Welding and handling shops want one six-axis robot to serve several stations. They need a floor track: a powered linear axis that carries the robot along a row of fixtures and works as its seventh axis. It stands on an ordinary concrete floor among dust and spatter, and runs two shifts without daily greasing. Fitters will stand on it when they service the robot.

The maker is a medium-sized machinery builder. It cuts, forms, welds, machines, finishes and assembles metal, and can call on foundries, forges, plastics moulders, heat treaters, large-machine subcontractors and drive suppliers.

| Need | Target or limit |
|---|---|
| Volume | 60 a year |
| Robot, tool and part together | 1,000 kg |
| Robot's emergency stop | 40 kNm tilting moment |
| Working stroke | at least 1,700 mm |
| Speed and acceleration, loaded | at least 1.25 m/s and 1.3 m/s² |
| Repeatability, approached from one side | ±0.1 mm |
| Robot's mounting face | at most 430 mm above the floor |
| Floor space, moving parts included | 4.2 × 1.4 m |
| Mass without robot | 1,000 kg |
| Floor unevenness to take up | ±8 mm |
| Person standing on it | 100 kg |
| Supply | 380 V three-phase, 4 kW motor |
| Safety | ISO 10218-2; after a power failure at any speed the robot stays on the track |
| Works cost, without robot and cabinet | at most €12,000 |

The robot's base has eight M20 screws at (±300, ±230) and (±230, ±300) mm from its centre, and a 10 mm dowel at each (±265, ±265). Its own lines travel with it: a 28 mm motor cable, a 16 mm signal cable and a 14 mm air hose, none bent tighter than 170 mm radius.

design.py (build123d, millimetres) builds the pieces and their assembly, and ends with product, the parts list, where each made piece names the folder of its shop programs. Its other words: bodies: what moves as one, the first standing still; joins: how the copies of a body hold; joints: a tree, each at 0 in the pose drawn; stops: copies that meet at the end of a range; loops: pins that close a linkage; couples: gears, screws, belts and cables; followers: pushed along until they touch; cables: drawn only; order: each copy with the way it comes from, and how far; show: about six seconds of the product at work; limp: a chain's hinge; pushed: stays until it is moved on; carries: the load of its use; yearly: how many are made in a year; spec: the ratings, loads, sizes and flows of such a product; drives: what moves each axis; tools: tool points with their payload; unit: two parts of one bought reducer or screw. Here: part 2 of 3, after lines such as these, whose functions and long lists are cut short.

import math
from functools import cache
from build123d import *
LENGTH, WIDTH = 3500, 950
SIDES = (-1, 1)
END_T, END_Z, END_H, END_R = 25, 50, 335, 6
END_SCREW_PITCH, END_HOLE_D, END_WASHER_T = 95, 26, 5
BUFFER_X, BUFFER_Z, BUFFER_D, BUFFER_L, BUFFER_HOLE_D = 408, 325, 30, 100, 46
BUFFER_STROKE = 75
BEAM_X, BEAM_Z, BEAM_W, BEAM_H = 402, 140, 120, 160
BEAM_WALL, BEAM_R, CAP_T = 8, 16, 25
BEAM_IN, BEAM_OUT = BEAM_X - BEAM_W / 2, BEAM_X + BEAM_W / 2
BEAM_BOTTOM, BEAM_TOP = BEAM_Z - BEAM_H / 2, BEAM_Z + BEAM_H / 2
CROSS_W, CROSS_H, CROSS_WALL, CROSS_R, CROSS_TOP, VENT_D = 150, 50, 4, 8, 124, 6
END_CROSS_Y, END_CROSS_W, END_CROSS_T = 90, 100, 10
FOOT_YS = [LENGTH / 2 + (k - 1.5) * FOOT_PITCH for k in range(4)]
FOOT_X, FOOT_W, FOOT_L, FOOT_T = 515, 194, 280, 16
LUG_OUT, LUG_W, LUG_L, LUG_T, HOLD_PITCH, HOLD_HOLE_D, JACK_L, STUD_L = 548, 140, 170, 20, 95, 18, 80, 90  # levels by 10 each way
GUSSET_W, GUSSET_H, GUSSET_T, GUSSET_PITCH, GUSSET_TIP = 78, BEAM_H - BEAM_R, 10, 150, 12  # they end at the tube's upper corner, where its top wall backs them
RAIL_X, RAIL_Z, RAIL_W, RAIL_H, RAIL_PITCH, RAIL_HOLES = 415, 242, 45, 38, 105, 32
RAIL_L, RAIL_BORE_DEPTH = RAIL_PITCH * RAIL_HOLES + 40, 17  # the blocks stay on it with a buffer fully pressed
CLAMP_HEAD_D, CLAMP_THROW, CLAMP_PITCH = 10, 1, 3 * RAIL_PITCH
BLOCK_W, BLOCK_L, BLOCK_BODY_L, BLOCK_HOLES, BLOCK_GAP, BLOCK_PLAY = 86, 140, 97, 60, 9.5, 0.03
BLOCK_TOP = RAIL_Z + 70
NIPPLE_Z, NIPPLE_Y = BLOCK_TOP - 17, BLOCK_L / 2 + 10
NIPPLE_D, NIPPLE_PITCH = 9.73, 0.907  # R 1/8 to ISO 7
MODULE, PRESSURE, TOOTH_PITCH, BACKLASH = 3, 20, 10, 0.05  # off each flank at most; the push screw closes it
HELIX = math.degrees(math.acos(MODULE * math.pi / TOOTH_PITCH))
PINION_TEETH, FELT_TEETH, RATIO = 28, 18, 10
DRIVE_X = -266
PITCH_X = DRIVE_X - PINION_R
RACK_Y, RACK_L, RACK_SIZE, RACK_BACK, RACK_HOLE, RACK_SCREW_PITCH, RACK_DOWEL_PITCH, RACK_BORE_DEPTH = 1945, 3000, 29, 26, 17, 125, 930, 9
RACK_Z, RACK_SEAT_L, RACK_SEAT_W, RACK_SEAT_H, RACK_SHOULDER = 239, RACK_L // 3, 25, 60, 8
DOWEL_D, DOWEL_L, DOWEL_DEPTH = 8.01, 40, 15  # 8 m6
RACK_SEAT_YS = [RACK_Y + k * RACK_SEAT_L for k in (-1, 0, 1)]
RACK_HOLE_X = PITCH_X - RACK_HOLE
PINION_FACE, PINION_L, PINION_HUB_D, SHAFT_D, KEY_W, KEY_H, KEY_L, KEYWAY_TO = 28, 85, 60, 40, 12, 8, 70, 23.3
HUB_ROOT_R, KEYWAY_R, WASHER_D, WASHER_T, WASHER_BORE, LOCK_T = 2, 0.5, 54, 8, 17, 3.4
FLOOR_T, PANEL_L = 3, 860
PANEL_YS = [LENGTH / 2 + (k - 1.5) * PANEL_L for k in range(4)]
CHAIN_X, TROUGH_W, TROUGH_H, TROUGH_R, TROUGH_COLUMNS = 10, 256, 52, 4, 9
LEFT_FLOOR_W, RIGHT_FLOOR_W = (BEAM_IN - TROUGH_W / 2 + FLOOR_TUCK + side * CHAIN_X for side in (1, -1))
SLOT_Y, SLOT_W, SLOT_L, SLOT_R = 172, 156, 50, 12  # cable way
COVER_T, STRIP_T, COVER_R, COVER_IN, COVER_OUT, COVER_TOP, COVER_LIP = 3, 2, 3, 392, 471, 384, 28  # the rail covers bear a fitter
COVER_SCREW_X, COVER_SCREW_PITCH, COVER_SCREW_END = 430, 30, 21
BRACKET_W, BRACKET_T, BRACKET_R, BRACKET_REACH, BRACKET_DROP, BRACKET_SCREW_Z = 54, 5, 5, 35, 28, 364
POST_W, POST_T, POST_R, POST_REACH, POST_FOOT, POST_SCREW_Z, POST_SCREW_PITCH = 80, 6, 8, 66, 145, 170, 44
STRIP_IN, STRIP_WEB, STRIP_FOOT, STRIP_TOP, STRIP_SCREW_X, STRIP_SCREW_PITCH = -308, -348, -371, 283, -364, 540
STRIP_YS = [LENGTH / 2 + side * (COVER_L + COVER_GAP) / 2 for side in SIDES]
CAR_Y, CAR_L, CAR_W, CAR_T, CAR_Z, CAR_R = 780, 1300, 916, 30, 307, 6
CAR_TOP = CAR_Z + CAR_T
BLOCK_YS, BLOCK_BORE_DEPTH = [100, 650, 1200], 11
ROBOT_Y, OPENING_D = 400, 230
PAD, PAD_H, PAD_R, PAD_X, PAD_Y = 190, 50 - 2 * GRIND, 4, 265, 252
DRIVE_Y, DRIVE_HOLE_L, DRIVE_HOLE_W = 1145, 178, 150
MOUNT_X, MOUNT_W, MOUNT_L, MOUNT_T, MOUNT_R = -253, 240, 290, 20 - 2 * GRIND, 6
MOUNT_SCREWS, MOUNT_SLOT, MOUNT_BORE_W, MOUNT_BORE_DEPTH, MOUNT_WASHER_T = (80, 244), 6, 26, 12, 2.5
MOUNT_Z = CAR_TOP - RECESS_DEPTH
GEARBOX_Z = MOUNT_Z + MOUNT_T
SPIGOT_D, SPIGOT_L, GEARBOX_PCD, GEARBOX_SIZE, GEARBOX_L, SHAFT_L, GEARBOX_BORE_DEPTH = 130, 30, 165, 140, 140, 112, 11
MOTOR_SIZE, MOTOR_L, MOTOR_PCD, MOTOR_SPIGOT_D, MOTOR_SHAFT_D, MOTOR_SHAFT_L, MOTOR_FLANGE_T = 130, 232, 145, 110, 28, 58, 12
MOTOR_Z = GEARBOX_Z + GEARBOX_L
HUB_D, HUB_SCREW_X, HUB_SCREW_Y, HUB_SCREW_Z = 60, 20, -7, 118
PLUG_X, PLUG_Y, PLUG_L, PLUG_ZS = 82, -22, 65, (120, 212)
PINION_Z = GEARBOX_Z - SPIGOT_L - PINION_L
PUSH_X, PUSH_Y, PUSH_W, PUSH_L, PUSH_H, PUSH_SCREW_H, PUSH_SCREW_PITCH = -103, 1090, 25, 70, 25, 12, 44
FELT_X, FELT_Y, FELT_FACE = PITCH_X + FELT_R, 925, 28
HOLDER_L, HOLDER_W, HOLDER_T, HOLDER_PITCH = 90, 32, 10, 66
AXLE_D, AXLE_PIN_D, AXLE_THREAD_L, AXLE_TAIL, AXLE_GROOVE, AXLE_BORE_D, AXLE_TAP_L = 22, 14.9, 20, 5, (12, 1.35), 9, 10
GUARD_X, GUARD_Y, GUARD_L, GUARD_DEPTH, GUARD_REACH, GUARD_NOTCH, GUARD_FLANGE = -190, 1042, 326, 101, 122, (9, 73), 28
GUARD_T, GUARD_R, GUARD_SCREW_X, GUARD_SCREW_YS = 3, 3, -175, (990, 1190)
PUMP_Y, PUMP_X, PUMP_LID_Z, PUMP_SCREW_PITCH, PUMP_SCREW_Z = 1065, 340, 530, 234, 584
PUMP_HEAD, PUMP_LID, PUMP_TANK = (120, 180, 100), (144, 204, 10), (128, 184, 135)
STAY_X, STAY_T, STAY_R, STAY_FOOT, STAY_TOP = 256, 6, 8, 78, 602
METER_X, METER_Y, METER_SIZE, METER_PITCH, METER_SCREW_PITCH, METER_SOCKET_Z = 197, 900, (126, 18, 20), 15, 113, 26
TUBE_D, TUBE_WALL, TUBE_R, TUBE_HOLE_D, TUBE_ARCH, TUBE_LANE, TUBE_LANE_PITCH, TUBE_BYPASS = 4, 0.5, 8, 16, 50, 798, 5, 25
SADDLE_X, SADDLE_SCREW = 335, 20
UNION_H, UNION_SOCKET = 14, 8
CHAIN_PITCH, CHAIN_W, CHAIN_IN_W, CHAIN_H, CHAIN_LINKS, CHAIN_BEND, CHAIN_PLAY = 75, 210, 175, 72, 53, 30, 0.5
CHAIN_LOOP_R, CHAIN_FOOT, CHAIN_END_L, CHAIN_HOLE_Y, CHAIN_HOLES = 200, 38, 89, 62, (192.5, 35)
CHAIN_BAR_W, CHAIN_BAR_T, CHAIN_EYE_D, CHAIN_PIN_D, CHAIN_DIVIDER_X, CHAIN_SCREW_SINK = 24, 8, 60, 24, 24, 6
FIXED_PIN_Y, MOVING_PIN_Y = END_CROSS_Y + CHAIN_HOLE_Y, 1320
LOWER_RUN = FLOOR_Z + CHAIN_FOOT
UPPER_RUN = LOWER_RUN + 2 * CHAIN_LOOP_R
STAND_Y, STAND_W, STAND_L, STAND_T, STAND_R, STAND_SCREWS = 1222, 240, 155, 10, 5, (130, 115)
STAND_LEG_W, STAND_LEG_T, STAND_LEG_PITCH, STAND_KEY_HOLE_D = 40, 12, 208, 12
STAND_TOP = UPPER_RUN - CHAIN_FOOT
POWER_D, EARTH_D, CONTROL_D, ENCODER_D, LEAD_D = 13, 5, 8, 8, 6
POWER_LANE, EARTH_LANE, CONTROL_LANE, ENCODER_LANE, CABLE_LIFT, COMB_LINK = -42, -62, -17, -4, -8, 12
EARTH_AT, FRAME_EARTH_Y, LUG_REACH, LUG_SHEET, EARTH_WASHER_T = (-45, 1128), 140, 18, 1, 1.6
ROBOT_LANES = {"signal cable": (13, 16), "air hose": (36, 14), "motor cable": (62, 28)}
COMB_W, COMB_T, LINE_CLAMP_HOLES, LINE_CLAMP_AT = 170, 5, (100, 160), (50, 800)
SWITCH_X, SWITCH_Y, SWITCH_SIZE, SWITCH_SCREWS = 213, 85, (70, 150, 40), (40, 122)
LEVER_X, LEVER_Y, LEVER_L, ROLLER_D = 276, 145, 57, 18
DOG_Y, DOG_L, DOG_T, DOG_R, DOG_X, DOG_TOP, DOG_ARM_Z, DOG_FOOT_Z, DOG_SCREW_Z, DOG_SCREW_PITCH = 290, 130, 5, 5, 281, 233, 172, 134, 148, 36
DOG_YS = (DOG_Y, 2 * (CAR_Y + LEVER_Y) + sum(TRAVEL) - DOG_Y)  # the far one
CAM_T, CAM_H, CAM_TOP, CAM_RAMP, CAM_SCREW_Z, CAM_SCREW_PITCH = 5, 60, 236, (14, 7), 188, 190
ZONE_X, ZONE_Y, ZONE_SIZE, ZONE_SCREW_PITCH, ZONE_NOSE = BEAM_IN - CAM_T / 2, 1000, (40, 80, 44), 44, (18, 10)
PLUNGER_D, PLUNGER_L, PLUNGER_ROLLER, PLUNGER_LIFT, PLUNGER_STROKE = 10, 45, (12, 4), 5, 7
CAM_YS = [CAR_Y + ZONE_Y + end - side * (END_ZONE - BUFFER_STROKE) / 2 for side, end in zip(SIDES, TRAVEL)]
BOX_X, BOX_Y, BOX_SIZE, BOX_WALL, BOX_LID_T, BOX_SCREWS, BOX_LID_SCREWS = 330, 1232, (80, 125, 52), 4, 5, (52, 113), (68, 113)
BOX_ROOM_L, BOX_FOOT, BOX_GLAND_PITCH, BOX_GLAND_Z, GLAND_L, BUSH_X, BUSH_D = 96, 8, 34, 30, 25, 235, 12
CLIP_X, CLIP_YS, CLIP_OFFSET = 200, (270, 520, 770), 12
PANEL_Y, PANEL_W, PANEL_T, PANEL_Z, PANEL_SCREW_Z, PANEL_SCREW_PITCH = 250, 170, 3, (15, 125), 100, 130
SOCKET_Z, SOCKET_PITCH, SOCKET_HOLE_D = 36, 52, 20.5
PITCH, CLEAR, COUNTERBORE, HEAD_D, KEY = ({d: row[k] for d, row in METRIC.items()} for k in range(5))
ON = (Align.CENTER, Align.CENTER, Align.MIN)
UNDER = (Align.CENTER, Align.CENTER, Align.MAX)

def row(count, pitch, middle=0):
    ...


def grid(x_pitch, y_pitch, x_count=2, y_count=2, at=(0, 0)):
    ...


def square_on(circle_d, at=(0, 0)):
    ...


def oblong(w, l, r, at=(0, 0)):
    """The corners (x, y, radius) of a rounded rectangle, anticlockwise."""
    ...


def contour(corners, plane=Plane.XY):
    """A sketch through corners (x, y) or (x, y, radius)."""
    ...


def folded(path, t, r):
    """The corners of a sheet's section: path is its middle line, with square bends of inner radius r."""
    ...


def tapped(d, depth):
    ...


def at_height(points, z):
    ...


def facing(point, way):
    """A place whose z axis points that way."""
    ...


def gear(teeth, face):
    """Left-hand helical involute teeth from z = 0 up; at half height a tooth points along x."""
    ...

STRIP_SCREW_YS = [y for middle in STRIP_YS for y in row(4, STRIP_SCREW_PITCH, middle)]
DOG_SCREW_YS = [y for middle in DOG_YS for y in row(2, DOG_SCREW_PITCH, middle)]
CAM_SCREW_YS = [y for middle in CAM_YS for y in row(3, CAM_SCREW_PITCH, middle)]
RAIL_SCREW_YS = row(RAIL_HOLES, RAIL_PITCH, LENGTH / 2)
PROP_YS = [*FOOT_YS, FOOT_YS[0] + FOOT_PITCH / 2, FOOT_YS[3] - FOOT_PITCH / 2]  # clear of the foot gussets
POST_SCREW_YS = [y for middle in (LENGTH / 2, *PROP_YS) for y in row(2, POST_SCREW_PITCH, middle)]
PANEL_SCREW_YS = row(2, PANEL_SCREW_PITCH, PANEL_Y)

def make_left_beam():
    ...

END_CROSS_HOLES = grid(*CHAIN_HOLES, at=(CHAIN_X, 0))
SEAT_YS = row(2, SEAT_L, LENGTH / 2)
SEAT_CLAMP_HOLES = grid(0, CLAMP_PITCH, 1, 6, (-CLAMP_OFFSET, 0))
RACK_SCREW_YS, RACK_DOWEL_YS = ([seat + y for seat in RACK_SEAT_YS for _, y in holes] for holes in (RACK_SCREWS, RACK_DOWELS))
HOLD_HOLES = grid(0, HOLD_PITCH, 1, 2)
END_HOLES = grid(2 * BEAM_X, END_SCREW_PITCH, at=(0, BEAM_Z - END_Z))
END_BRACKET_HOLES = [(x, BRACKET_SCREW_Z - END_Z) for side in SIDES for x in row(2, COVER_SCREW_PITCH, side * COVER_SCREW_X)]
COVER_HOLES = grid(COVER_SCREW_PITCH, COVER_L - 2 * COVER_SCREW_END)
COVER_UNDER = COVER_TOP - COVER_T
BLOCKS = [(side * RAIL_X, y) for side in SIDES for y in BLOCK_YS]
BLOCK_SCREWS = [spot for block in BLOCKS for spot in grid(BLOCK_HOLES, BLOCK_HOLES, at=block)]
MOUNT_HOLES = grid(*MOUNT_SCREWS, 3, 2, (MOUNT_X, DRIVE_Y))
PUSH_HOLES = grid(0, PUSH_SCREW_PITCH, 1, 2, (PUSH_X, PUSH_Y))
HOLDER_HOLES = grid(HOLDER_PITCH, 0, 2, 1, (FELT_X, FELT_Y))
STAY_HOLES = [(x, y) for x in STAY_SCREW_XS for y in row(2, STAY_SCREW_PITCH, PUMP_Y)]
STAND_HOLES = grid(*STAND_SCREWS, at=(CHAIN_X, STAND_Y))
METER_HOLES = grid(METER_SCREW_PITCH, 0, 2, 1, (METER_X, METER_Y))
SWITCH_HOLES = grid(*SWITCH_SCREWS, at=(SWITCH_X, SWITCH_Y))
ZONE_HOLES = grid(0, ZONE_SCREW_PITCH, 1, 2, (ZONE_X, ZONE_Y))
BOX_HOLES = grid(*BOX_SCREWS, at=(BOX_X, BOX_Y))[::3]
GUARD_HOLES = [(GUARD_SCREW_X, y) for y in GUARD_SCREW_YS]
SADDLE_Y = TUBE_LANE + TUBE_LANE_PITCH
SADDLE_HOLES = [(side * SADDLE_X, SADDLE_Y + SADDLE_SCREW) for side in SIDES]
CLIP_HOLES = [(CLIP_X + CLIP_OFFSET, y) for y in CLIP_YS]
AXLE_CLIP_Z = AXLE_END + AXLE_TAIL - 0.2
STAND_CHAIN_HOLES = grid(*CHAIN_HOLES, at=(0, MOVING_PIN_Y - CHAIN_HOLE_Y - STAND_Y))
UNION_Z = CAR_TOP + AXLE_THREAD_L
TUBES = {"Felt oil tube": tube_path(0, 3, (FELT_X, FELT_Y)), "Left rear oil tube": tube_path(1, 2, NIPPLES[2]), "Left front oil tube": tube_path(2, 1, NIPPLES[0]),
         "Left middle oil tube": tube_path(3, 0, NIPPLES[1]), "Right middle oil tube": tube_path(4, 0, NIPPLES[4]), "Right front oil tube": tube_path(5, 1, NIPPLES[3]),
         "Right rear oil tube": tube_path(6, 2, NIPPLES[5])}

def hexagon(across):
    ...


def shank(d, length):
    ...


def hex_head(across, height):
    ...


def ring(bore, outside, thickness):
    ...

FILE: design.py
def make_clamp_screw():
    """Its eccentric head is turned until it pushes the rail, with half its throw left."""
    with BuildPart() as part:
        revolve(contour([*shank(6, 10), (0, 0)], Plane.XZ), Axis.Z)
        with PolarLocations(CLAMP_THROW, 1, 60):
            Cylinder(CLAMP_HEAD_D / 2, 4, align=ON)
        extrude(Plane.XY.offset(4) * hexagon(4), -3, mode=Mode.SUBTRACT)
    return part.part


def make_dowel():
    """The M5 thread in its top takes a puller."""
    with BuildPart() as part:
        Cylinder(DOWEL_D / 2, DOWEL_L, align=ON)
        chamfer(part.edges().filter_by(GeomType.CIRCLE), 0.8)
        with Locations((0, 0, DOWEL_L)):
            add(tapped(5, 8), mode=Mode.SUBTRACT)
    return part.part


def make_spring_washer():
    with BuildPart() as part:
        add(ring(24.5, 40, END_WASHER_T))
        Box(40, 1.5, END_WASHER_T, align=(Align.MIN, Align.CENTER, Align.MIN), mode=Mode.SUBTRACT)
    return part.part


def make_e_clip():
    with BuildPart() as part:
        add(ring(AXLE_GROOVE[0], 23.4, 1.3))
        Box(20, 10.4, 2, align=(Align.MIN, Align.CENTER, Align.MIN), mode=Mode.SUBTRACT)
    return part.part


def make_key():
    with BuildPart() as part:
        with BuildSketch(Plane.YZ):
            SlotOverall(KEY_L, KEY_W, rotation=90)
        extrude(amount=KEY_H)
        chamfer(part.edges().group_by(Axis.X)[-1], KEYWAY_R)
    return part.part


# ---------------------------------------------------------------- bought: guides, rack, buffers

def rail_section(play=0):
    half = [(RAIL_W / 2 - 1, 0), (RAIL_W / 2, 1), (RAIL_W / 2, 11), (17, 16), (17, 23), (RAIL_W / 2, 28), (RAIL_W / 2, 33), (17.5, RAIL_H)]
    with BuildSketch(Plane.XZ) as sketch:
        Polygon(*half, *[(-x, z) for x, z in half[::-1]], align=None)
        if play:
            offset(amount=play, kind=Kind.INTERSECTION)
    return sketch.sketch


def make_rail():
    with BuildPart() as part:
        extrude(rail_section(), RAIL_L / 2, both=True)
        with Locations(*at_height(grid(0, RAIL_PITCH, 1, RAIL_HOLES), RAIL_H)):
            CounterBoreHole(14 / 2, COUNTERBORE[12] / 2, RAIL_BORE_DEPTH)
    return part.part


def make_rail_cap():
    """It is sold 0.25 over the counterbore, and drawn as pressed in."""
    with BuildPart() as part:
        Cylinder(COUNTERBORE[12] / 2, 4, align=UNDER)
    return part.part


def make_guide_block():
    """Steel body, end caps and wipers; its origin is on the rail's foot."""
    top, nipple = BLOCK_TOP - RAIL_Z, NIPPLE_Z - RAIL_Z
    with BuildPart() as part:
        for length, inset in ((BLOCK_BODY_L, 0), (BLOCK_L - 6, 1), (BLOCK_L, 2.5)):
            half = BLOCK_W / 2 - inset
            extrude(contour([(-half, BLOCK_GAP), (half, BLOCK_GAP), (half, top - inset, 1.5), (-half, top - inset, 1.5)], Plane.XZ), length / 2, both=True)
        extrude(rail_section(BLOCK_PLAY), BLOCK_L, both=True, mode=Mode.SUBTRACT)
        with Locations(*at_height(grid(BLOCK_HOLES, BLOCK_HOLES), top)):
            Hole(10 / 2, 17)
        with Locations(facing((0, -BLOCK_L / 2, nipple), (0, -1, 0))):
            Hole(NIPPLE_D / 2, 10)
    return part.part


def make_oil_elbow():
    """Its origin is the block's end face; the tube comes from above."""
    reach = NIPPLE_Y - BLOCK_L / 2
    with BuildPart() as part:
        with Locations(facing((0, 7, 0), (0, -1, 0))):
            Cylinder(NIPPLE_D / 2, 7, align=ON)
        with Locations((0, -8, 0)):
            Box(12, 16, 12)
        extrude(Plane((0, -reach, 6)) * hexagon(10), 7)
        with Locations((0, -reach, 13)):
            CounterBoreHole(3 / 2, TUBE_D / 2, 8, 14)
        with Locations(facing((0, 7, 0), (0, 1, 0))):
            Hole(3 / 2, 7 + reach)
    return part.part


def make_rack():
    """Its origin is on the pitch line, on the face that it lies on. The three butted lengths are drawn as one."""
    slope, lean = math.tan(math.radians(HELIX)), math.tan(math.radians(PRESSURE)) / math.cos(math.radians(HELIX))
    tip, root, first = MODULE, -1.25 * MODULE, slope * (RACK_Z - PINION_Z - PINION_FACE / 2)
    teeth = [(x, first + y + side * (TOOTH_PITCH / 4 - x * lean)) for y in row(RACK_L // TOOTH_PITCH + 4, TOOTH_PITCH) for x, side in ((root, -1), (tip, -1), (tip, 1), (root, 1))]
    with BuildPart() as part:
        extrude(contour([(-RACK_BACK, teeth[0][1]), *teeth, (-RACK_BACK, teeth[-1][1])]), RACK_SIZE * math.hypot(1, slope), dir=Vector(0, slope, 1).normalized())
        Box(4 * RACK_SIZE, RACK_L, RACK_SIZE, align=ON, mode=Mode.INTERSECT)
        with Locations(*[(-RACK_HOLE, y - RACK_Y, RACK_SIZE) for y in RACK_SCREW_YS]):
            CounterBoreHole(10 / 2, COUNTERBORE[8] / 2, RACK_BORE_DEPTH)
        with Locations(*[(-RACK_HOLE, y - RACK_Y) for y in RACK_DOWEL_YS]):
            Hole(8 / 2)
    return part.part


def make_pinion():
    """It is bought with the rack. Its H6 bore sits on the gearbox's k6 shaft, and the end screw draws its hub against the shoulder."""
    with BuildPart() as part:
        add(gear(PINION_TEETH, PINION_FACE))
        with Locations((0, 0, PINION_FACE)):
            Cylinder(PINION_HUB_D / 2, PINION_L - PINION_FACE, align=ON)
        Hole(SHAFT_D / 2)
        chamfer(part.edges().group_by(Axis.Z)[-1], 1)
        fillet([edge for edge in part.edges().filter_by(GeomType.CIRCLE).filter_by_position(Axis.Z, PINION_FACE - 1, PINION_FACE + 1) if math.isclose(edge.radius, PINION_HUB_D / 2)], HUB_ROOT_R)
        extrude(contour(oblong(KEYWAY_TO, KEY_W, KEYWAY_R, (KEYWAY_TO / 2, 0))), PINION_L, mode=Mode.SUBTRACT)  # keyway to DIN 6885
    return part.part


def make_felt_pinion():
    with BuildPart() as part:
        add(gear(FELT_TEETH, FELT_FACE))
        Hole(15 / 2)
    return part.part


BUFFER_BODY_D, BUFFER_BODY_L, BUFFER_ROD_D, BUFFER_HEAD_T, BUFFER_NUT_H = 45, 120, 16, 10, 12
BUFFER_COLLAR_D, BUFFER_COLLAR_L = 54, BUFFER_L - BUFFER_STROKE


def make_buffer():
    """The rod and its head, run out."""
    with BuildPart() as part:
        with Locations((0, 0, BUFFER_COLLAR_L - BUFFER_HEAD_T)):
            Cylinder(BUFFER_ROD_D / 2, BUFFER_STROKE, align=ON)
        with Locations((0, 0, BUFFER_L - BUFFER_HEAD_T)):
            Cylinder(BUFFER_D / 2, BUFFER_HEAD_T, align=ON)
        chamfer(part.edges().group_by(Axis.Z)[-1], 1)
    return part.part


def make_buffer_body():
    """The threaded cylinder and its stop collar, which bears on the end plate; fully pressed, the head lies inside the collar."""
    with BuildPart() as part:
        Cylinder(BUFFER_COLLAR_D / 2, BUFFER_COLLAR_L, align=ON)
        Cylinder(BUFFER_BODY_D / 2, BUFFER_BODY_L, align=UNDER)
        chamfer(part.edges().group_by(Axis.Z)[0], 2)
        with Locations((0, 0, BUFFER_COLLAR_L)):
            Hole(BUFFER_D / 2 + 1, BUFFER_HEAD_T)
    return part.part


# ---------------------------------------------------------------- bought: gearbox and motor

def turned(steps, play=0):
    """The half section of a shaft or its room: steps are (diameter, from z, to z)."""
    return contour([(0, steps[0][1]), *[(d / 2 + play, z) for d, *ends in steps for z in ends], (0, steps[-1][2])], Plane.XZ)


def make_gearbox():
    """Its origin is the face that lies on the gearbox plate."""
    with BuildPart() as part:
        Cylinder(SPIGOT_D / 2 - 0.015, SPIGOT_L, align=UNDER)
        chamfer(part.edges().group_by(Axis.Z)[0], 2)
        extrude(contour(oblong(GEARBOX_SIZE, GEARBOX_SIZE, 12)), 24)
        Cylinder(GEARBOX_SIZE / 2 - 2, 90, align=ON)
        extrude(contour(oblong(MOTOR_SIZE, MOTOR_SIZE, 14), Plane.XY.offset(90)), GEARBOX_L - 90)
        revolve(turned([(60.06, -SPIGOT_L, 29.9), (104, 29.9, 66.1), (HUB_D + 0.06, 66.1, GEARBOX_L - 7), (MOTOR_SPIGOT_D, GEARBOX_L - 7, GEARBOX_L)]), Axis.Z, mode=Mode.SUBTRACT)
        with Locations(*[facing((x, y, 0), (0, 0, -1)) for x, y in square_on(GEARBOX_PCD)]):
            Hole(10 / 2, 20)
        with Locations(*at_height(square_on(MOTOR_PCD), GEARBOX_L)):
            Hole(8 / 2, 18)
        with Locations(facing((HUB_SCREW_X, -MOTOR_SIZE / 2, HUB_SCREW_Z), (0, -1, 0))):  # for the key to the clamp screw
            Hole(12 / 2, MOTOR_SIZE / 2)
    return part.part


KEY_Z, SHAFT_THREAD = -SPIGOT_L - 41, 36


def make_gearbox_output():
    """The planet carrier and its keyed shaft."""
    with BuildPart() as part:
        revolve(turned([(SHAFT_D, -SHAFT_L, -SPIGOT_L), (60, -SPIGOT_L, 30), (100, 30, 66)]), Axis.Z)
        chamfer(part.edges().group_by(Axis.Z)[0], 1)
        with Locations((0, 0, 66)):
            Hole(19 / 2, 32)
        with Locations(facing((0, 0, -SHAFT_L), (0, 0, -1))):
            Hole(16 / 2, SHAFT_THREAD)
        with Locations((SHAFT_D / 2 - 5, 0, KEY_Z)):
            add(make_key(), mode=Mode.SUBTRACT)
    return part.part


def make_gearbox_input():
    """The sun shaft and the clamp hub for the motor."""
    with BuildPart() as part:
        revolve(turned([(18, 35, 66.2), (HUB_D, 66.2, GEARBOX_L - 12)]), Axis.Z)
        with Locations((0, 0, GEARBOX_L - 12)):
            Hole(MOTOR_SHAFT_D / 2, MOTOR_SHAFT_L - 10)
        with Locations((0, 0, GEARBOX_L - 12)):
            Box(HUB_D, 2, MOTOR_SHAFT_L - 10, align=(Align.MIN, Align.CENTER, Align.MAX), mode=Mode.SUBTRACT)
        with Locations(facing((HUB_SCREW_X, -HUB_D / 2, HUB_SCREW_Z), (0, -1, 0))):
            CounterBoreHole(CLEAR[6] / 2, COUNTERBORE[6] / 2, HUB_D / 2 + HUB_SCREW_Y, HUB_D / 2)
            Hole(6 / 2)
    return part.part


def make_motor():
    """Flange, stator, brake and encoder housings, with two angled M23 sockets."""
    with BuildPart() as part:
        Cylinder(MOTOR_SPIGOT_D / 2 - 0.015, 6, align=UNDER)
        extrude(contour(oblong(MOTOR_SIZE, MOTOR_SIZE, 14)), MOTOR_FLANGE_T)
        for size, low, high in ((MOTOR_SIZE - 4, MOTOR_FLANGE_T, 150), (MOTOR_SIZE, 150, 192)):
            with BuildSketch(Plane.XY.offset(low)) as section:
                Rectangle(size, size)
                chamfer(section.vertices(), size - 88)
            extrude(amount=high - low)
        Cylinder(108 / 2, MOTOR_L, align=ON)
        fillet(part.edges().group_by(Axis.Z)[-1], 6)
        for z in PLUG_ZS:
            extrude(contour(oblong(PLUG_X - 30, 30, 4, ((PLUG_X + 60) / 2, 0)), Plane.XY.offset(z - 14)), 28)
            with Locations(facing((PLUG_X, 0, z), (0, -1, 0))):
                Cylinder(26 / 2, -PLUG_Y, align=ON)
                Cylinder(23 / 2, 10 - PLUG_Y, align=ON)
        revolve(turned([(35.06, -6, 24.9), (72, 24.9, 140.1), (30.06, 140.1, 164), (92, 164, 174), (30.06, 174, 204), (52, 204, 216)]), Axis.Z, mode=Mode.SUBTRACT)
        with Locations(*square_on(MOTOR_PCD)):
            Hole(CLEAR[8] / 2)
    return part.part


def make_motor_rotor():
    """Shaft, magnet drum, brake disc and encoder disc."""
    with BuildPart() as part:
        revolve(turned([(MOTOR_SHAFT_D, -MOTOR_SHAFT_L, -6), (35, -6, 25), (70, 25, 140), (30, 140, 165), (90, 165, 173), (30, 173, 208), (48, 208, 211)]), Axis.Z)
    return part.part


def make_plug():
    with BuildPart() as part:
        revolve(turned([(28, 0, 20), (24, 20, 48), (26, 48, 58), (19, 58, PLUG_L)]), Axis.Z)
        Hole(23 / 2, 10.5)
    return part.part


def make_socket():
    """A cable socket for a panel: M20 thread behind, hexagon and keyed M23 mouth in front."""
    with BuildPart() as part:
        revolve(turned([(17, -45, -18), (20, -18, 0), (26, 0, 10), (23, 10, 22)]), Axis.Z)
        add(hex_head(27, 5))
        with BuildSketch(Plane.XY.offset(22)):
            Circle(19 / 2)
            with Locations((0, 9)):
                Rectangle(2, 3, mode=Mode.SUBTRACT)
        extrude(amount=-10, mode=Mode.SUBTRACT)
    return part.part


# ---------------------------------------------------------------- bought: oil pump and fittings

PUMP_EAR_X, PUMP_EAR_Z = STAY_X - PUMP_X, PUMP_SCREW_Z - PUMP_LID_Z
PUMP_TOP = PUMP_LID[2] + PUMP_HEAD[2]
PUMP_OUTLET, PUMP_INLET_Z = (-46, -PUMP_HEAD[1] / 2 - 18, 40), 75


def make_pump_head():
    """Lid, motor hood and mounting bar; its origin is the lid's underside."""
    with BuildPart() as part:
        extrude(contour(oblong(*PUMP_HEAD[:2], 14)), PUMP_TOP)
        fillet(part.edges().group_by(Axis.Z)[-1], 8)
        extrude(contour(oblong(*PUMP_LID[:2], 12)), PUMP_LID[2])
        extrude(contour(oblong(PUMP_SCREW_PITCH + 26, 36, 8, (0, PUMP_EAR_Z)), Plane.YZ.offset(PUMP_EAR_X)), 14)
        extrude(contour(oblong(PUMP_HEAD[1] - 40, 36, 0, (0, PUMP_EAR_Z)), Plane.YZ.offset(PUMP_EAR_X)), -PUMP_EAR_X)
        with Locations(facing((0, PUMP_HEAD[1] / 2, PUMP_INLET_Z), (0, 1, 0))):
            Cylinder(18 / 2, 18, align=ON)
        with Locations(*[facing((PUMP_EAR_X, y, PUMP_EAR_Z), (-1, 0, 0)) for y in row(2, PUMP_SCREW_PITCH)]):
            Hole(6 / 2, 14)
    return part.part


def make_pump_panel():
    with BuildPart() as part:
        with BuildSketch(Plane.XY.offset(PUMP_TOP)):
            RectangleRounded(PUMP_HEAD[0] - 22, PUMP_HEAD[1] - 30, 34)
        extrude(amount=1.5)
        with Locations(*at_height(grid(24, 0, 3, 1, (0, -36)), PUMP_TOP + 1.5)):
            Cylinder(6, 1, align=ON)
    return part.part


def make_pump_knob():
    with BuildPart() as part:
        Cylinder(22 / 2, 4, align=ON)
        Cylinder(16 / 2, 18, align=ON)
        Hole(4 / 2)
    return part.part


def make_pump_tank():
    w, l, h = PUMP_TANK
    with BuildPart() as part:
        extrude(contour(oblong(w, l, 16)), -h)
        fillet(part.edges().group_by(Axis.Z)[0], 8)
        offset(amount=-3, openings=part.faces().sort_by(Axis.Z)[-1])
    return part.part


def make_pump_gear():
    """The gear pump on its stem, the riser and the float switch, all hanging from the lid."""
    with BuildPart() as part:
        with Locations((-15, -25, -88)):
            Box(44, 40, 26, align=UNDER)
        with Locations((-15, -25, -114)):
            Cylinder(16, 12, align=UNDER)
        for x, y, d in ((-15, -25, 12), (-31, -38, 6), (1, -12, 6)):
            with Locations((x, y)):
                Cylinder(d / 2, 90, align=UNDER)
        with Locations((0, 0)):
            Box(70, 110, 3, align=UNDER)
        with Locations((22, 42)):
            Cylinder(4, 105, align=UNDER)
        with Locations((22, 42, -70)):
            Cylinder(13, 24, align=UNDER)
    return part.part


def make_distributor():
    """Seven metering outlets with compression nuts, on one gallery."""
    length, width, height = METER_SIZE
    with BuildPart() as part:
        Box(length, width, height, align=ON)
        with BuildSketch(Plane.XY.offset(height)):
            with GridLocations(METER_PITCH, 0, 7, 1):
                RegularPolygon(10 / 2, 6, major_radius=False, rotation=30)
        extrude(amount=UNION_H)
        extrude(Plane.XZ.shift_origin((3 * METER_PITCH, 0, height / 2)) * hexagon(12), -width / 2 - 14)
        with Locations(*at_height(grid(METER_PITCH, 0, 7, 1), height + UNION_H)):
            CounterBoreHole(2.5 / 2, TUBE_D / 2, UNION_SOCKET, height / 2 + UNION_H)
        with Locations(facing((0, 0, height / 2), (1, 0, 0))):
            Cylinder(5 / 2, 6 * METER_PITCH + 6, mode=Mode.SUBTRACT)
        with Locations(facing((3 * METER_PITCH, width / 2 + 14, height / 2), (0, 1, 0))):
            Hole(4 / 2, width / 2 + 14)
        with Locations(*grid(METER_SCREW_PITCH, 0, 2, 1)):
            Hole(CLEAR[5] / 2)
    return part.part


def make_oil_union():
    with BuildPart() as part:
        extrude(hexagon(12), UNION_H)
        Cylinder(10 / 2, 7, align=UNDER)
        with Locations((0, 0, UNION_H)):
            CounterBoreHole(2.5 / 2, TUBE_D / 2, UNION_SOCKET)
    return part.part


def saddle(room, reach):
    """A steel clip over a room (width, height), with a foot for an M5 screw."""
    w, h = room
    path = [(-w / 2 - 0.5, h / 2), (-w / 2 - 0.5, h + 0.5), (w / 2 + 0.5, h + 0.5), (w / 2 + 0.5, 0.5), (reach + 6, 0.5)]
    with BuildPart() as part:
        extrude(contour(folded(path, 1, 0.8), Plane.XZ), 6, both=True)
        with Locations((reach, 0)):
            Hole(CLEAR[5] / 2)
    return part.part


def make_tube_saddle():
    return saddle((3 * TUBE_LANE_PITCH + 1, TUBE_D + 0.1), SADDLE_SCREW)


def make_cable_clip():
    return saddle((8, 7.5), CLIP_OFFSET)


# ---------------------------------------------------------------- bought: electrics

SWITCH_ENTRY = (CLIP_X - SWITCH_X + 3, SWITCH_SIZE[1] / 2 + 8, -SWITCH_SIZE[2] / 2)


def make_limit_switch():
    """Its origin is the face that lies under the carriage."""
    length, width, height = SWITCH_SIZE
    with BuildPart() as part:
        extrude(contour(oblong(length, width, 4)), -height)
        extrude(contour(oblong(30, 30, 4, (LEVER_Y - SWITCH_Y, -height / 2)), Plane.YZ.offset(length / 2 - 4)), LEVER_X - SWITCH_X - length / 2, dir=(1, 0, 0))
        for y, way in ((-width / 2, -1), (width / 2, 1)):
            with Locations(facing((SWITCH_ENTRY[0], y, -height / 2), (0, way, 0))):
                Cylinder(30 / 2, 8, align=ON)
        for way in SIDES:  # the front entry is a knock-out that stays shut
            with Locations(facing((SWITCH_ENTRY[0], way * SWITCH_ENTRY[1], SWITCH_ENTRY[2]), (0, way, 0))):
                Hole(16 / 2, 9)
        with Locations(facing((LEVER_X - SWITCH_X - 4, LEVER_Y - SWITCH_Y, -height / 2), (1, 0, 0))):
            Hole(7.06 / 2, 20)
        with Locations(*grid(*SWITCH_SCREWS)):
            Hole(CLEAR[5] / 2)
    return part.part


def make_switch_lever():
    """Shaft, arm and roller; the shaft lies along x and the arm hangs down."""
    with BuildPart() as part:
        with BuildSketch(Plane.YZ.offset(-3.9)):
            SlotCenterPoint((0, -LEVER_L / 2), (0, 0), 12)
        extrude(amount=5)
        with Locations(facing((-23, 0, 0), (1, 0, 0))):
            Cylinder(7 / 2, 20, align=ON)
        with Locations(facing((1.1, 0, -LEVER_L), (1, 0, 0))):
            Cylinder(ROLLER_D / 2, 11, align=ON)
    return part.part


ZONE_ENTRIES = {way: (0, way * ZONE_SIZE[1] / 2, -ZONE_SIZE[2] / 2) for way in SIDES}


def make_slow_down_switch():
    """Its origin is the face that lies under the carriage; the switch lead loops through its two entries."""
    width, length, height = ZONE_SIZE
    with BuildPart() as part:
        extrude(contour(oblong(width, length, 4)), -height)
        Cylinder(ZONE_NOSE[0] / 2, height + ZONE_NOSE[1], align=UNDER)
        with Locations(facing((0, 0, -height - ZONE_NOSE[1]), (0, 0, -1))):
            Hole(PLUNGER_D / 2 + 0.03, height)
        with Locations(*[facing(mouth, (0, way, 0)) for way, mouth in ZONE_ENTRIES.items()]):
            Hole(16 / 2, 9)
        with Locations(*grid(0, ZONE_SCREW_PITCH, 1, 2)):
            Hole(CLEAR[5] / 2)
    return part.part


def make_switch_plunger():
    """Its origin is the middle of the roller."""
    with BuildPart() as part:
        Cylinder(PLUNGER_D / 2, PLUNGER_L, align=ON)
        chamfer(part.edges().group_by(Axis.Z)[0], 1)
        Cylinder(PLUNGER_ROLLER[0] / 2, PLUNGER_ROLLER[1], rotation=(0, 90, 0))
    return part.part


BOX_GLANDS = [(-BOX_SIZE[0] / 2, y, BOX_GLAND_Z) for y in row(3, BOX_GLAND_PITCH)]


def make_junction_box():
    """It stands behind the pump, lid up; its fixing screws lie in channels outside the sealed room."""
    w, l, h = BOX_SIZE
    with BuildPart() as part:
        extrude(contour(oblong(w, l, 5)), h)
        extrude(contour(oblong(w - 2 * BOX_WALL, BOX_ROOM_L, 3), Plane.XY.offset(BOX_WALL)), h, mode=Mode.SUBTRACT)
        with Locations(*at_height(grid(*BOX_LID_SCREWS), h)):
            Hole(4 / 2, 14)
        with Locations(*at_height(grid(*BOX_SCREWS)[::3], h)):
            CounterBoreHole(CLEAR[4] / 2, COUNTERBORE[4] / 2, h - BOX_FOOT)
        with Locations(*[facing(mouth, (-1, 0, 0)) for mouth in BOX_GLANDS]):
            Hole(16 / 2, BOX_WALL)
    return part.part


def make_box_lid():
    with BuildPart() as part:
        extrude(contour(oblong(*BOX_SIZE[:2], 5)), BOX_LID_T)
        chamfer(part.edges().group_by(Axis.Z)[-1], 1)
        with Locations(*grid(*BOX_LID_SCREWS)):
            Hole(CLEAR[4] / 2)
    return part.part


def make_terminal_strip():
    with BuildPart() as part:
        Box(30, 76, 4, align=ON)
        with GridLocations(0, 6, 1, 12):
            Box(24, 5.4, 30, align=ON)
    return part.part


def make_gland():
    with BuildPart() as part:
        revolve(turned([(16, -8, 0), (15.2, 0, 5.5), (21.2, 5.5, 20), (17, 20, GLAND_L)]), Axis.Z)
        extrude(hexagon(19), 3.5)
        Hole(9 / 2)
    return part.part


def make_cable_bush():
    with BuildPart() as part:
        revolve(turned([(BUSH_D + 2, -1.5, 0), (BUSH_D, 0, CAR_T), (BUSH_D + 6, CAR_T, CAR_T + 2)]), Axis.Z)
        Hole((LEAD_D + 1) / 2)
    return part.part


def make_earth_lug():
    """A ring terminal; its barrel points along -y."""
    with BuildPart() as part:
        with BuildSketch():
            Circle(11 / 2)
            Rectangle(6, LUG_REACH, align=(Align.CENTER, Align.MAX))
            Circle(6.4 / 2, mode=Mode.SUBTRACT)
        extrude(amount=LUG_SHEET)
        with Locations(facing((0, -LUG_REACH, 3.6), (0, 1, 0))):
            Cylinder(7 / 2, 10, align=ON)
            Cylinder(EARTH_D / 2, 10, align=ON, mode=Mode.SUBTRACT)
    return part.part


def make_grommet():
    with BuildPart() as part:
        for grow, low, high in ((5, -1.2, 0), (0, 0, FLOOR_T), (5, FLOOR_T, FLOOR_T + 1.2)):
            extrude(contour(oblong(SLOT_W + grow, SLOT_L + grow, SLOT_R + grow / 2), Plane.XY.offset(low)), high - low)
        extrude(contour(oblong(SLOT_W - 4, SLOT_L - 4, SLOT_R - 2)), 2 * FLOOR_T, both=True, mode=Mode.SUBTRACT)
    return part.part


# ---------------------------------------------------------------- bought: cable chain

CHAIN_LEAF, CHAIN_GAP = (CHAIN_W + CHAIN_IN_W) / 4, 0.2


def chain_sides(pin_end, eye_end):
    """The two side plates from y = 0 to a pitch: an inner leaf with a pin at one end, an outer leaf with an eye at the other. Their shoulders stop the bend."""
    h, p, inner, outer = CHAIN_H / 2, CHAIN_PITCH, CHAIN_IN_W / 2, CHAIN_W / 2
    top, bottom = (h * math.tan(math.radians(angle / 2 + 0.05)) for angle in (CHAIN_BEND - CHAIN_PLAY, CHAIN_PLAY))
    plate = [(bottom, -h), (p - bottom, -h), (p, 0), (p - top, h), (top, h), (0, 0)]
    ends = [(0, inner, CHAIN_LEAF - CHAIN_GAP, CHAIN_LEAF - CHAIN_GAP, outer)] * pin_end + [(p, CHAIN_LEAF + CHAIN_GAP, outer, inner, CHAIN_LEAF + CHAIN_GAP)] * eye_end
    with BuildPart() as side:
        extrude(contour(plate, Plane.YZ.offset(inner)), outer - inner, dir=(1, 0, 0))
        for y, leaf_from, leaf_to, room_from, room_to in ends:
            for d, start, end, mode in ((CHAIN_EYE_D, leaf_from, leaf_to, Mode.ADD), (CHAIN_EYE_D + 1, room_from, room_to, Mode.SUBTRACT)):
                with Locations(facing((start, y, 0), (1, 0, 0))):
                    Cylinder(d / 2, end - start, align=ON, mode=mode)
            with Locations(facing((inner, y, 0), (1, 0, 0))):
                Cylinder(CHAIN_PIN_D / 2 + (CHAIN_GAP if y else 0), outer - inner, align=ON, mode=Mode.SUBTRACT if y else Mode.ADD)
        mirror(about=Plane.YZ)
    return side.part


def chain_bars(y):
    """Two snap-in crossbars with flared ends, and the dividers between them."""
    inner, half = CHAIN_IN_W / 2, CHAIN_BAR_W / 2
    quarter = [(inner - 16, half), (inner - 6, half + 5), (inner, half + 5)]
    bar = [(x, y + w) for x, w in [(x, -w) for x, w in quarter] + quarter[::-1]]
    with BuildPart() as bars:
        for z in (-CHAIN_H / 2, CHAIN_H / 2 - CHAIN_BAR_T):
            extrude(contour(bar + [(-x, w) for x, w in bar[::-1]], Plane.XY.offset(z)), CHAIN_BAR_T, dir=(0, 0, 1))
        with Locations(*grid(2 * CHAIN_DIVIDER_X, 0, 2, 1, (0, y))):
            Box(3, CHAIN_BAR_W - 10, CHAIN_H - 2 * CHAIN_BAR_T)
    return bars.part


def make_chain_link():
    with BuildPart() as part:
        add(chain_sides(True, True))
        add(chain_bars(CHAIN_PITCH / 2))
        with Locations(*at_height(grid(2 * CHAIN_LEAF, 0, 2, 1, (0, CHAIN_PITCH / 2)), CHAIN_H / 2)):  # latch windows
            Box(6, 16, 3, align=UNDER, mode=Mode.SUBTRACT)
    return part.part


def make_chain_comb():
    """The chain's strain relief: it clips between two crossbars. Each line is laid into an open slot and tied to the teeth beside it."""
    y, height = (CHAIN_PITCH + CHAIN_BAR_W) / 2, CHAIN_H - 2 * CHAIN_BAR_T
    with BuildPart() as part:
        with BuildSketch(Plane.XZ.offset(-y)):
            Rectangle(COMB_W, height)
            for lane, d in ((POWER_LANE, POWER_D), (EARTH_LANE, EARTH_D), (CONTROL_LANE, CONTROL_D), (ENCODER_LANE, ENCODER_D), *ROBOT_LANES.values()):
                with Locations((lane, CABLE_LIFT + height / 2)):
                    SlotCenterToCenter(height, d, rotation=90, mode=Mode.SUBTRACT)
        extrude(amount=COMB_T)
    return part.part


def chain_end(way):
    """An end bracket with its origin on the pin; it reaches from there toward way along y."""
    holes = grid(*CHAIN_HOLES, at=(0, way * CHAIN_HOLE_Y))
    block = CHAIN_END_L - CHAIN_EYE_D / 2 - 4
    with BuildPart() as part:
        with Locations((0, (way - 1) * CHAIN_PITCH / 2)):
            add(chain_sides(way > 0, way < 0))
            add(chain_bars(CHAIN_PITCH / 2))
        with Locations(*grid(2 * CHAIN_LEAF, 0, 2, 1, (0, way * (CHAIN_END_L - block / 2)))):
            Box((CHAIN_W - CHAIN_IN_W) / 2, block, 2 * CHAIN_FOOT)
        with Locations(*[facing((x, y, -way * CHAIN_FOOT), (0, 0, -way)) for x, y in holes]):
            CounterBoreHole(CLEAR[6] / 2, COUNTERBORE[6] / 2, CHAIN_SCREW_SINK)
    return part.part


def make_chain_fixed_end():
    return chain_end(-1)


def make_chain_moving_end():
    return chain_end(1)


def pins_round(loop_y):
    """The chain's pins (y, z) when its loop's centre stands at loop_y."""
    p, r = CHAIN_PITCH, CHAIN_LOOP_R
    pins = [(FIXED_PIN_Y + k * p, LOWER_RUN) for k in range(int((loop_y - FIXED_PIN_Y) // p) + 1)]
    gap = loop_y - pins[-1][0]
    reach = math.hypot(gap, r)
    turn = math.acos((reach ** 2 + r ** 2 - p ** 2) / (2 * reach * r)) - math.atan2(gap, r)
    while turn <= math.pi:
        pins.append((loop_y + r * math.sin(turn), LOWER_RUN + r - r * math.cos(turn)))
        turn += 2 * math.asin(p / 2 / r)
    y = pins[-1][0] - math.sqrt(p ** 2 - (UPPER_RUN - pins[-1][1]) ** 2)
    return (pins + [(y - k * p, UPPER_RUN) for k in range(CHAIN_LINKS)])[:CHAIN_LINKS + 1]


def chain_pose(travel):
    """The pins, and each link's slope, with the carriage moved so far."""
    near, far = FIXED_PIN_Y, LENGTH + CHAIN_LOOP_R
    while far - near > 1e-7:
        middle = (near + far) / 2
        near, far = (middle, far) if pins_round(middle)[-1][0] < CAR_Y + MOVING_PIN_Y + travel else (near, middle)
    pins = pins_round(near)
    return pins, [math.degrees(math.atan2(abs(b[1] - a[1]), b[0] - a[0])) for a, b in zip(pins, pins[1:])]


def chain_bends(travel):
    slopes = chain_pose(travel)[1]
    return [after - before for before, after in zip(slopes, [*slopes[1:], 180])]


CHAIN_PINS, CHAIN_SLOPES = chain_pose(0)

# ---------------------------------------------------------------- where the copies stand

HERE, HALF_TURN = Location(), Location((0, LENGTH, 0), (0, 0, 180))
UPRIGHT = (90, 0, 0)
DOWN, TO_NEAR, TO_FAR, TO_LEFT, TO_RIGHT = (0, 0, -1), (0, -1, 0), (0, 1, 0), (-1, 0, 0), (1, 0, 0)


def both_ends(places):
    """The places, and the same again turned about the track's middle."""
    return [turn * place for turn in (HERE, HALF_TURN) for place in places]


def standing(points, z):
    return [Location((x, y, z)) for x, y in points]


def on_carriage(points, z=CAR_TOP, turn=(0, 0, 0)):
    return [Location((x, CAR_Y + y, z), turn) for x, y in points]


def under_carriage(points, z):
    return on_carriage(points, z, (180, 0, 0))


DRIVE, FELT = [(DRIVE_X, DRIVE_Y)], [(FELT_X, FELT_Y)]
FEET = [(FOOT_X, y) for y in FOOT_YS]
HOLD_SCREWS = [(FOOT_X, y + dy) for y in FOOT_YS for _, dy in HOLD_HOLES]
RAIL_SCREWS = [(RAIL_X, y) for y in RAIL_SCREW_YS]
BUFFERS = [(x, BUFFER_Z) for x in row(2, 2 * BUFFER_X)]
LEVER_AT = (LEVER_X, CAR_Y + LEVER_Y, CAR_Z - SWITCH_SIZE[2] / 2)
PLUNGER_AT = (ZONE_X, CAR_Y + ZONE_Y, CAM_TOP - PLUNGER_LIFT + PLUNGER_ROLLER[0] / 2)
PUSH_TIP = MOUNT_X + MOUNT_W / 2
SOCKET_YS = row(3, SOCKET_PITCH, PANEL_Y)
PUMP_AT = Vector(PUMP_X, CAR_Y + PUMP_Y, PUMP_LID_Z)

FRAME = {
    "Left beam": [Location((-BEAM_X, LENGTH / 2, BEAM_Z))],
    "Right beam": [Location((BEAM_X, LENGTH / 2, BEAM_Z))],
    "Beam cap": both_ends([Location((side * BEAM_X, END_T + CAP_T, BEAM_Z), UPRIGHT) for side in SIDES]),
    "Cross member": standing([(0, y) for y in FOOT_YS], CROSS_TOP - CROSS_H / 2),

    "End cross member": standing([(0, END_CROSS_Y), (0, LENGTH - END_CROSS_Y)], CROSS_TOP - END_CROSS_T / 2),
    "Rail seat": both_ends(standing([(RAIL_X, y) for y in SEAT_YS], BEAM_TOP)),
    "Rack seat": standing([(RACK_HOLE_X, y) for y in RACK_SEAT_YS], RACK_Z),
    "Foot lug": both_ends(standing(FEET, BEAM_BOTTOM - LUG_T)),
    "Foot gusset": both_ends([Location((BEAM_OUT, y + GUSSET_T / 2, BEAM_BOTTOM), UPRIGHT) for foot in FOOT_YS for y in row(2, GUSSET_PITCH, foot)]),
    "Left floor": standing([(LEFT_FLOOR_W / 2 - BEAM_IN, y) for y in PANEL_YS], CROSS_TOP),
    "Right floor": standing([(BEAM_IN - RIGHT_FLOOR_W / 2, y) for y in PANEL_YS], CROSS_TOP),
    "Chain trough": standing([(CHAIN_X, y) for y in PANEL_YS[1:]], CROSS_TOP),
    "End trough": [Location((CHAIN_X, PANEL_YS[0], CROSS_TOP))],
    "Foot plate": both_ends(standing(FEET, 0)),
    "Jack screw": both_ends(standing(FEET, FOOT_T + JACK_L)),
    "Jack nut": both_ends(standing(FEET, BEAM_BOTTOM)),
    "Foot washer": both_ends(standing(HOLD_SCREWS, BEAM_BOTTOM)),
    "Foot stud": both_ends(standing(HOLD_SCREWS, STUD_L)),
    "Foot nut": both_ends(standing(HOLD_SCREWS, BEAM_BOTTOM + 3)),
    "Rail": both_ends(standing([(RAIL_X, LENGTH / 2)], RAIL_Z)),
    "Rail screw": both_ends(standing(RAIL_SCREWS, RAIL_Z + RAIL_H - RAIL_BORE_DEPTH)),
    "Rail cap": both_ends(standing(RAIL_SCREWS, RAIL_Z + RAIL_H)),
    "Rail clamp screw": both_ends(standing([(RAIL_X + x, seat + y) for seat in SEAT_YS for x, y in SEAT_CLAMP_HOLES], RAIL_Z)),
    "Rack": standing([(PITCH_X, RACK_Y)], RACK_Z),
    "Rack screw": standing([(RACK_HOLE_X, y) for y in RACK_SCREW_YS], RACK_Z + RACK_SIZE - RACK_BORE_DEPTH),
    "Rack dowel": standing([(RACK_HOLE_X, y) for y in RACK_DOWEL_YS], RACK_Z - DOWEL_DEPTH),
    "Rack cover": standing([(STRIP_SCREW_X, y) for y in STRIP_YS], BEAM_TOP),
    "Rack cover screw": standing([(STRIP_SCREW_X, y) for y in STRIP_SCREW_YS], BEAM_TOP + STRIP_T),
    "Switch dog": [Location((BEAM_IN, DOG_YS[0], DOG_SCREW_Z))],
    "Far switch dog": [Location((BEAM_IN, DOG_YS[1], DOG_SCREW_Z))],
    "Dog screw": [facing((BEAM_IN - DOG_T, y, DOG_SCREW_Z), TO_LEFT) for y in DOG_SCREW_YS],
    "Slow-down cam": [Plane((BEAM_IN - CAM_T, y, CAM_TOP), x_dir=TO_FAR, z_dir=TO_RIGHT).location for y in CAM_YS],
    "Cam screw": [facing((BEAM_IN - CAM_T, y, CAM_SCREW_Z), TO_LEFT) for y in CAM_SCREW_YS],
    "End plate": both_ends([Location((0, END_T, END_Z), UPRIGHT)]),
    "End washer": both_ends([facing((x, 0, END_Z + z), TO_NEAR) for x, z in END_HOLES]),
    "End screw": both_ends([facing((x, -END_WASHER_T, END_Z + z), TO_NEAR) for x, z in END_HOLES]),
    "Buffer": both_ends([facing((x, END_T, z), TO_FAR) for x, z in BUFFERS]),
    "Buffer body": both_ends([facing((x, END_T, z), TO_FAR) for x, z in BUFFERS]),
    "Buffer nut": both_ends([facing((x, 0, z), TO_NEAR) for x, z in BUFFERS]),
    "Cover bracket": both_ends([Location((side * COVER_SCREW_X, END_T, COVER_UNDER), 90) for side in SIDES]),
    "Bracket screw": both_ends([facing((x, END_T + BRACKET_T, END_Z + z), TO_FAR) for x, z in END_BRACKET_HOLES]),
    "Cover post": both_ends([Location((BEAM_OUT, LENGTH / 2, COVER_UNDER))]),
    "Cover prop": both_ends([Location((BEAM_OUT, y, COVER_UNDER)) for y in PROP_YS]),
    "Post screw": both_ends([facing((BEAM_OUT + POST_T, y, POST_SCREW_Z), TO_RIGHT) for y in POST_SCREW_YS]),
    "Rail cover": both_ends(standing([(COVER_SCREW_X, y) for y in STRIP_YS], COVER_TOP)),
    "Cover screw": both_ends(standing([(COVER_SCREW_X + x, cover + y) for cover in STRIP_YS for x, y in COVER_HOLES], COVER_TOP)),
    "Chain fixed end": [Location((CHAIN_X, FIXED_PIN_Y, LOWER_RUN))],
    "Fixed end screw": standing([(x, END_CROSS_Y + y) for x, y in END_CROSS_HOLES], LOWER_RUN + CHAIN_FOOT - CHAIN_SCREW_SINK),
    "Grommet": [Location((CHAIN_X, SLOT_Y, CROSS_TOP))],
    "Socket panel": [Plane((BEAM_OUT, PANEL_Y, 0), x_dir=TO_FAR, z_dir=TO_RIGHT).location],
    "Panel screw": [facing((BEAM_OUT + PANEL_T, y, PANEL_SCREW_Z), TO_RIGHT) for y in PANEL_SCREW_YS],
    "Encoder socket": [facing((BEAM_OUT + PANEL_T, SOCKET_YS[0], SOCKET_Z), TO_RIGHT)],
    "Control socket": [facing((BEAM_OUT + PANEL_T, SOCKET_YS[1], SOCKET_Z), TO_RIGHT)],
    "Power socket": [facing((BEAM_OUT + PANEL_T, SOCKET_YS[2], SOCKET_Z), TO_RIGHT)],
    "Socket nut": [facing((BEAM_OUT, y, SOCKET_Z), TO_LEFT) for y in SOCKET_YS],
    **{name: [Plane((BEAM_OUT + out, FRAME_EARTH_Y, PANEL_SCREW_Z), x_dir=TO_FAR, z_dir=TO_RIGHT).location]
       for name, out in (("Frame earth lug", 0), ("Frame earth washer", LUG_SHEET), ("Frame earth screw", LUG_SHEET + EARTH_WASHER_T))},
}
CARRIAGE = {
    "Carriage plate": on_carriage([(0, 0)], CAR_Z),
    "Right hand pad": [Location((side * PAD_X, CAR_Y + ROBOT_Y + side * PAD_Y, CAR_TOP), 90 - side * 90) for side in SIDES],
    "Left hand pad": [Location((-side * PAD_X, CAR_Y + ROBOT_Y + side * PAD_Y, CAR_TOP), 90 - side * 90) for side in SIDES],
    "Guide block": on_carriage(BLOCKS, RAIL_Z),
    "Block screw": on_carriage(BLOCK_SCREWS, CAR_TOP - BLOCK_BORE_DEPTH),
    "Oil elbow": on_carriage([(x, y - BLOCK_L / 2) for x, y in BLOCKS], NIPPLE_Z),
    "Gearbox plate": on_carriage(DRIVE, MOUNT_Z),
    "Plate washer": on_carriage(MOUNT_HOLES, GEARBOX_Z - MOUNT_BORE_DEPTH),
    "Plate screw": on_carriage(MOUNT_HOLES, GEARBOX_Z - MOUNT_BORE_DEPTH + MOUNT_WASHER_T),
    "Pinion guard": on_carriage([(GUARD_X, GUARD_Y)], CAR_Z),
    "Guard screw": under_carriage(GUARD_HOLES, CAR_Z - GUARD_T),
    "Gearbox": on_carriage(DRIVE, GEARBOX_Z),
    "Gearbox screw": under_carriage(square_on(GEARBOX_PCD, DRIVE[0]), MOUNT_Z + GEARBOX_BORE_DEPTH),
    "Motor": on_carriage(DRIVE, MOTOR_Z),
    "Motor screw": on_carriage(square_on(MOTOR_PCD, DRIVE[0]), MOTOR_Z + MOTOR_FLANGE_T),
    "Power plug": [facing((DRIVE_X + PLUG_X, CAR_Y + DRIVE_Y + PLUG_Y, MOTOR_Z + PLUG_ZS[0]), TO_NEAR)],
    "Encoder plug": [facing((DRIVE_X + PLUG_X, CAR_Y + DRIVE_Y + PLUG_Y, MOTOR_Z + PLUG_ZS[1]), TO_NEAR)],
    "Push block": on_carriage([(PUSH_X, PUSH_Y)]),
    "Push block screw": on_carriage(PUSH_HOLES, CAR_TOP + PUSH_H),
    "Push screw": [facing((PUSH_TIP + 60, CAR_Y + PUSH_Y, CAR_TOP + PUSH_SCREW_H), TO_RIGHT)],
    "Push nut": [facing((PUSH_X + PUSH_W / 2, CAR_Y + PUSH_Y, CAR_TOP + PUSH_SCREW_H), TO_RIGHT)],
    "Felt holder": on_carriage(FELT),
    "Holder screw": on_carriage(HOLDER_HOLES, CAR_TOP + HOLDER_T),
    "Felt axle": on_carriage(FELT),
    "Axle nut": on_carriage(FELT, CAR_TOP + HOLDER_T),
    "Axle clip": on_carriage(FELT, CAR_TOP + AXLE_CLIP_Z - AXLE_GROOVE[1]),
    "Oil union": on_carriage(FELT, UNION_Z),
    "Pump bracket": on_carriage([(STAY_X, PUMP_Y)]),
    "Pump bracket screw": on_carriage(STAY_HOLES, CAR_TOP + STAY_T),
    "Pump head": [Location(PUMP_AT)],
    "Pump panel": [Location(PUMP_AT)],
    "Pump tank": [Location(PUMP_AT)],
    "Pump gear": [Location(PUMP_AT)],
    "Pump knob": [facing(PUMP_AT + (x, -PUMP_HEAD[1] / 2, z), TO_NEAR) for x, z in ((PUMP_OUTLET[0] + 12, PUMP_OUTLET[2]), (26, 82))],
    "Pump screw": [facing((STAY_X - STAY_T, CAR_Y + y, PUMP_SCREW_Z), TO_LEFT) for y in row(2, PUMP_SCREW_PITCH, PUMP_Y)],
    "Distributor": on_carriage([(METER_X, METER_Y)]),
    "Distributor screw": on_carriage(METER_HOLES, CAR_TOP + METER_SIZE[2]),
    **{name: on_carriage([(0, 0)]) for name in TUBES},
    "Tube saddle": on_carriage([(x, SADDLE_Y) for x, _ in SADDLE_HOLES], turn=(0, 0, 90)),
    "Saddle screw": on_carriage(SADDLE_HOLES, CAR_TOP + 1),
    "Stand base": on_carriage([(CHAIN_X, STAND_Y)]),
    "Stand leg": on_carriage(grid(STAND_LEG_PITCH, 0, 2, 1, (CHAIN_X, STAND_Y)), CAR_TOP + STAND_T),
    "Stand top": on_carriage([(CHAIN_X, STAND_Y)], STAND_TOP - STAND_T),
    "Stand screw": on_carriage(STAND_HOLES, CAR_TOP + STAND_T),
    "Earth lug": on_carriage([EARTH_AT], CAR_TOP),
    "Earth washer": on_carriage([EARTH_AT], CAR_TOP + LUG_SHEET),
    "Earth screw": on_carriage([EARTH_AT], CAR_TOP + LUG_SHEET + EARTH_WASHER_T),
    "Moving comb": under_carriage([(CHAIN_X, MOVING_PIN_Y)], UPPER_RUN),
    "Chain moving end": under_carriage([(CHAIN_X, MOVING_PIN_Y)], UPPER_RUN),
    "Moving end screw": on_carriage([(CHAIN_X + x, STAND_Y + y) for x, y in STAND_CHAIN_HOLES], UPPER_RUN + CHAIN_FOOT - CHAIN_SCREW_SINK),
    "Limit switch": on_carriage([(SWITCH_X, SWITCH_Y)], CAR_Z),
    "Switch screw": under_carriage(SWITCH_HOLES, CAR_Z - SWITCH_SIZE[2]),
    "Slow-down switch": on_carriage([(ZONE_X, ZONE_Y)], CAR_Z),
    "Slow-down screw": under_carriage(ZONE_HOLES, CAR_Z - ZONE_SIZE[2]),
    "Cable clip": under_carriage([(CLIP_X, y) for y in CLIP_YS], CAR_Z),
    "Clip screw": under_carriage(CLIP_HOLES, CAR_Z - 1),
    "Junction box": on_carriage([(BOX_X, BOX_Y)]),
    "Box screw": on_carriage(BOX_HOLES, CAR_TOP + BOX_FOOT),
    "Terminal strip": on_carriage([(BOX_X, BOX_Y)], CAR_TOP + BOX_WALL),
    "Gland": [*[facing((BOX_X + x, CAR_Y + BOX_Y + y, CAR_TOP + z), TO_LEFT) for x, y, z in BOX_GLANDS], facing(Vector(SWITCH_X, CAR_Y + SWITCH_Y, CAR_Z) + SWITCH_ENTRY, TO_FAR),
              *[facing(Vector(ZONE_X, CAR_Y + ZONE_Y, CAR_Z) + mouth, (0, way, 0)) for way, mouth in ZONE_ENTRIES.items()]],
    "Box lid": on_carriage([(BOX_X, BOX_Y)], CAR_TOP + BOX_SIZE[2]),
    "Lid screw": on_carriage(grid(*BOX_LID_SCREWS, at=(BOX_X, BOX_Y)), CAR_TOP + BOX_SIZE[2] + BOX_LID_T),
    "Cable bush": on_carriage([(BUSH_X, BOX_Y)], CAR_Z),
}
PINION = {
    "Gearbox output": on_carriage(DRIVE, GEARBOX_Z),
    "Key": on_carriage([(DRIVE_X + SHAFT_D / 2 - 5, DRIVE_Y)], GEARBOX_Z + KEY_Z),
    "Pinion": on_carriage(DRIVE, PINION_Z),
    "Pinion washer": under_carriage(DRIVE, PINION_Z),
    "Pinion lock washer": under_carriage(DRIVE, PINION_Z - WASHER_T),
    "Pinion screw": under_carriage(DRIVE, PINION_Z - WASHER_T - LOCK_T),
}
ROTOR = {"Gearbox input": on_carriage(DRIVE, GEARBOX_Z), "Motor rotor": on_carriage(DRIVE, MOTOR_Z),
         "Hub screw": [facing((DRIVE_X + HUB_SCREW_X, CAR_Y + DRIVE_Y + HUB_SCREW_Y, GEARBOX_Z + HUB_SCREW_Z), TO_NEAR)]}
AT = {**FRAME, **CARRIAGE, **PINION, **ROTOR,
      "Felt pinion": on_carriage(FELT, PINION_Z),
      "Switch lever": [Location(LEVER_AT)],
      "Switch plunger": [Location(PLUNGER_AT)],
      "Chain link": [Location((CHAIN_X, *pin), (slope, 0, 0)) for pin, slope in zip(CHAIN_PINS, CHAIN_SLOPES)],
      "Fixed comb": [Location((CHAIN_X, *CHAIN_PINS[COMB_LINK - 1]))]}  # in a link that never leaves the trough


def placed(name, piece):
    return [place * piece for place in AT[name]]


if __name__ == "__main__":
    assembly = Compound(children=[
        *placed("Left beam", make_left_beam()),  # Left beam
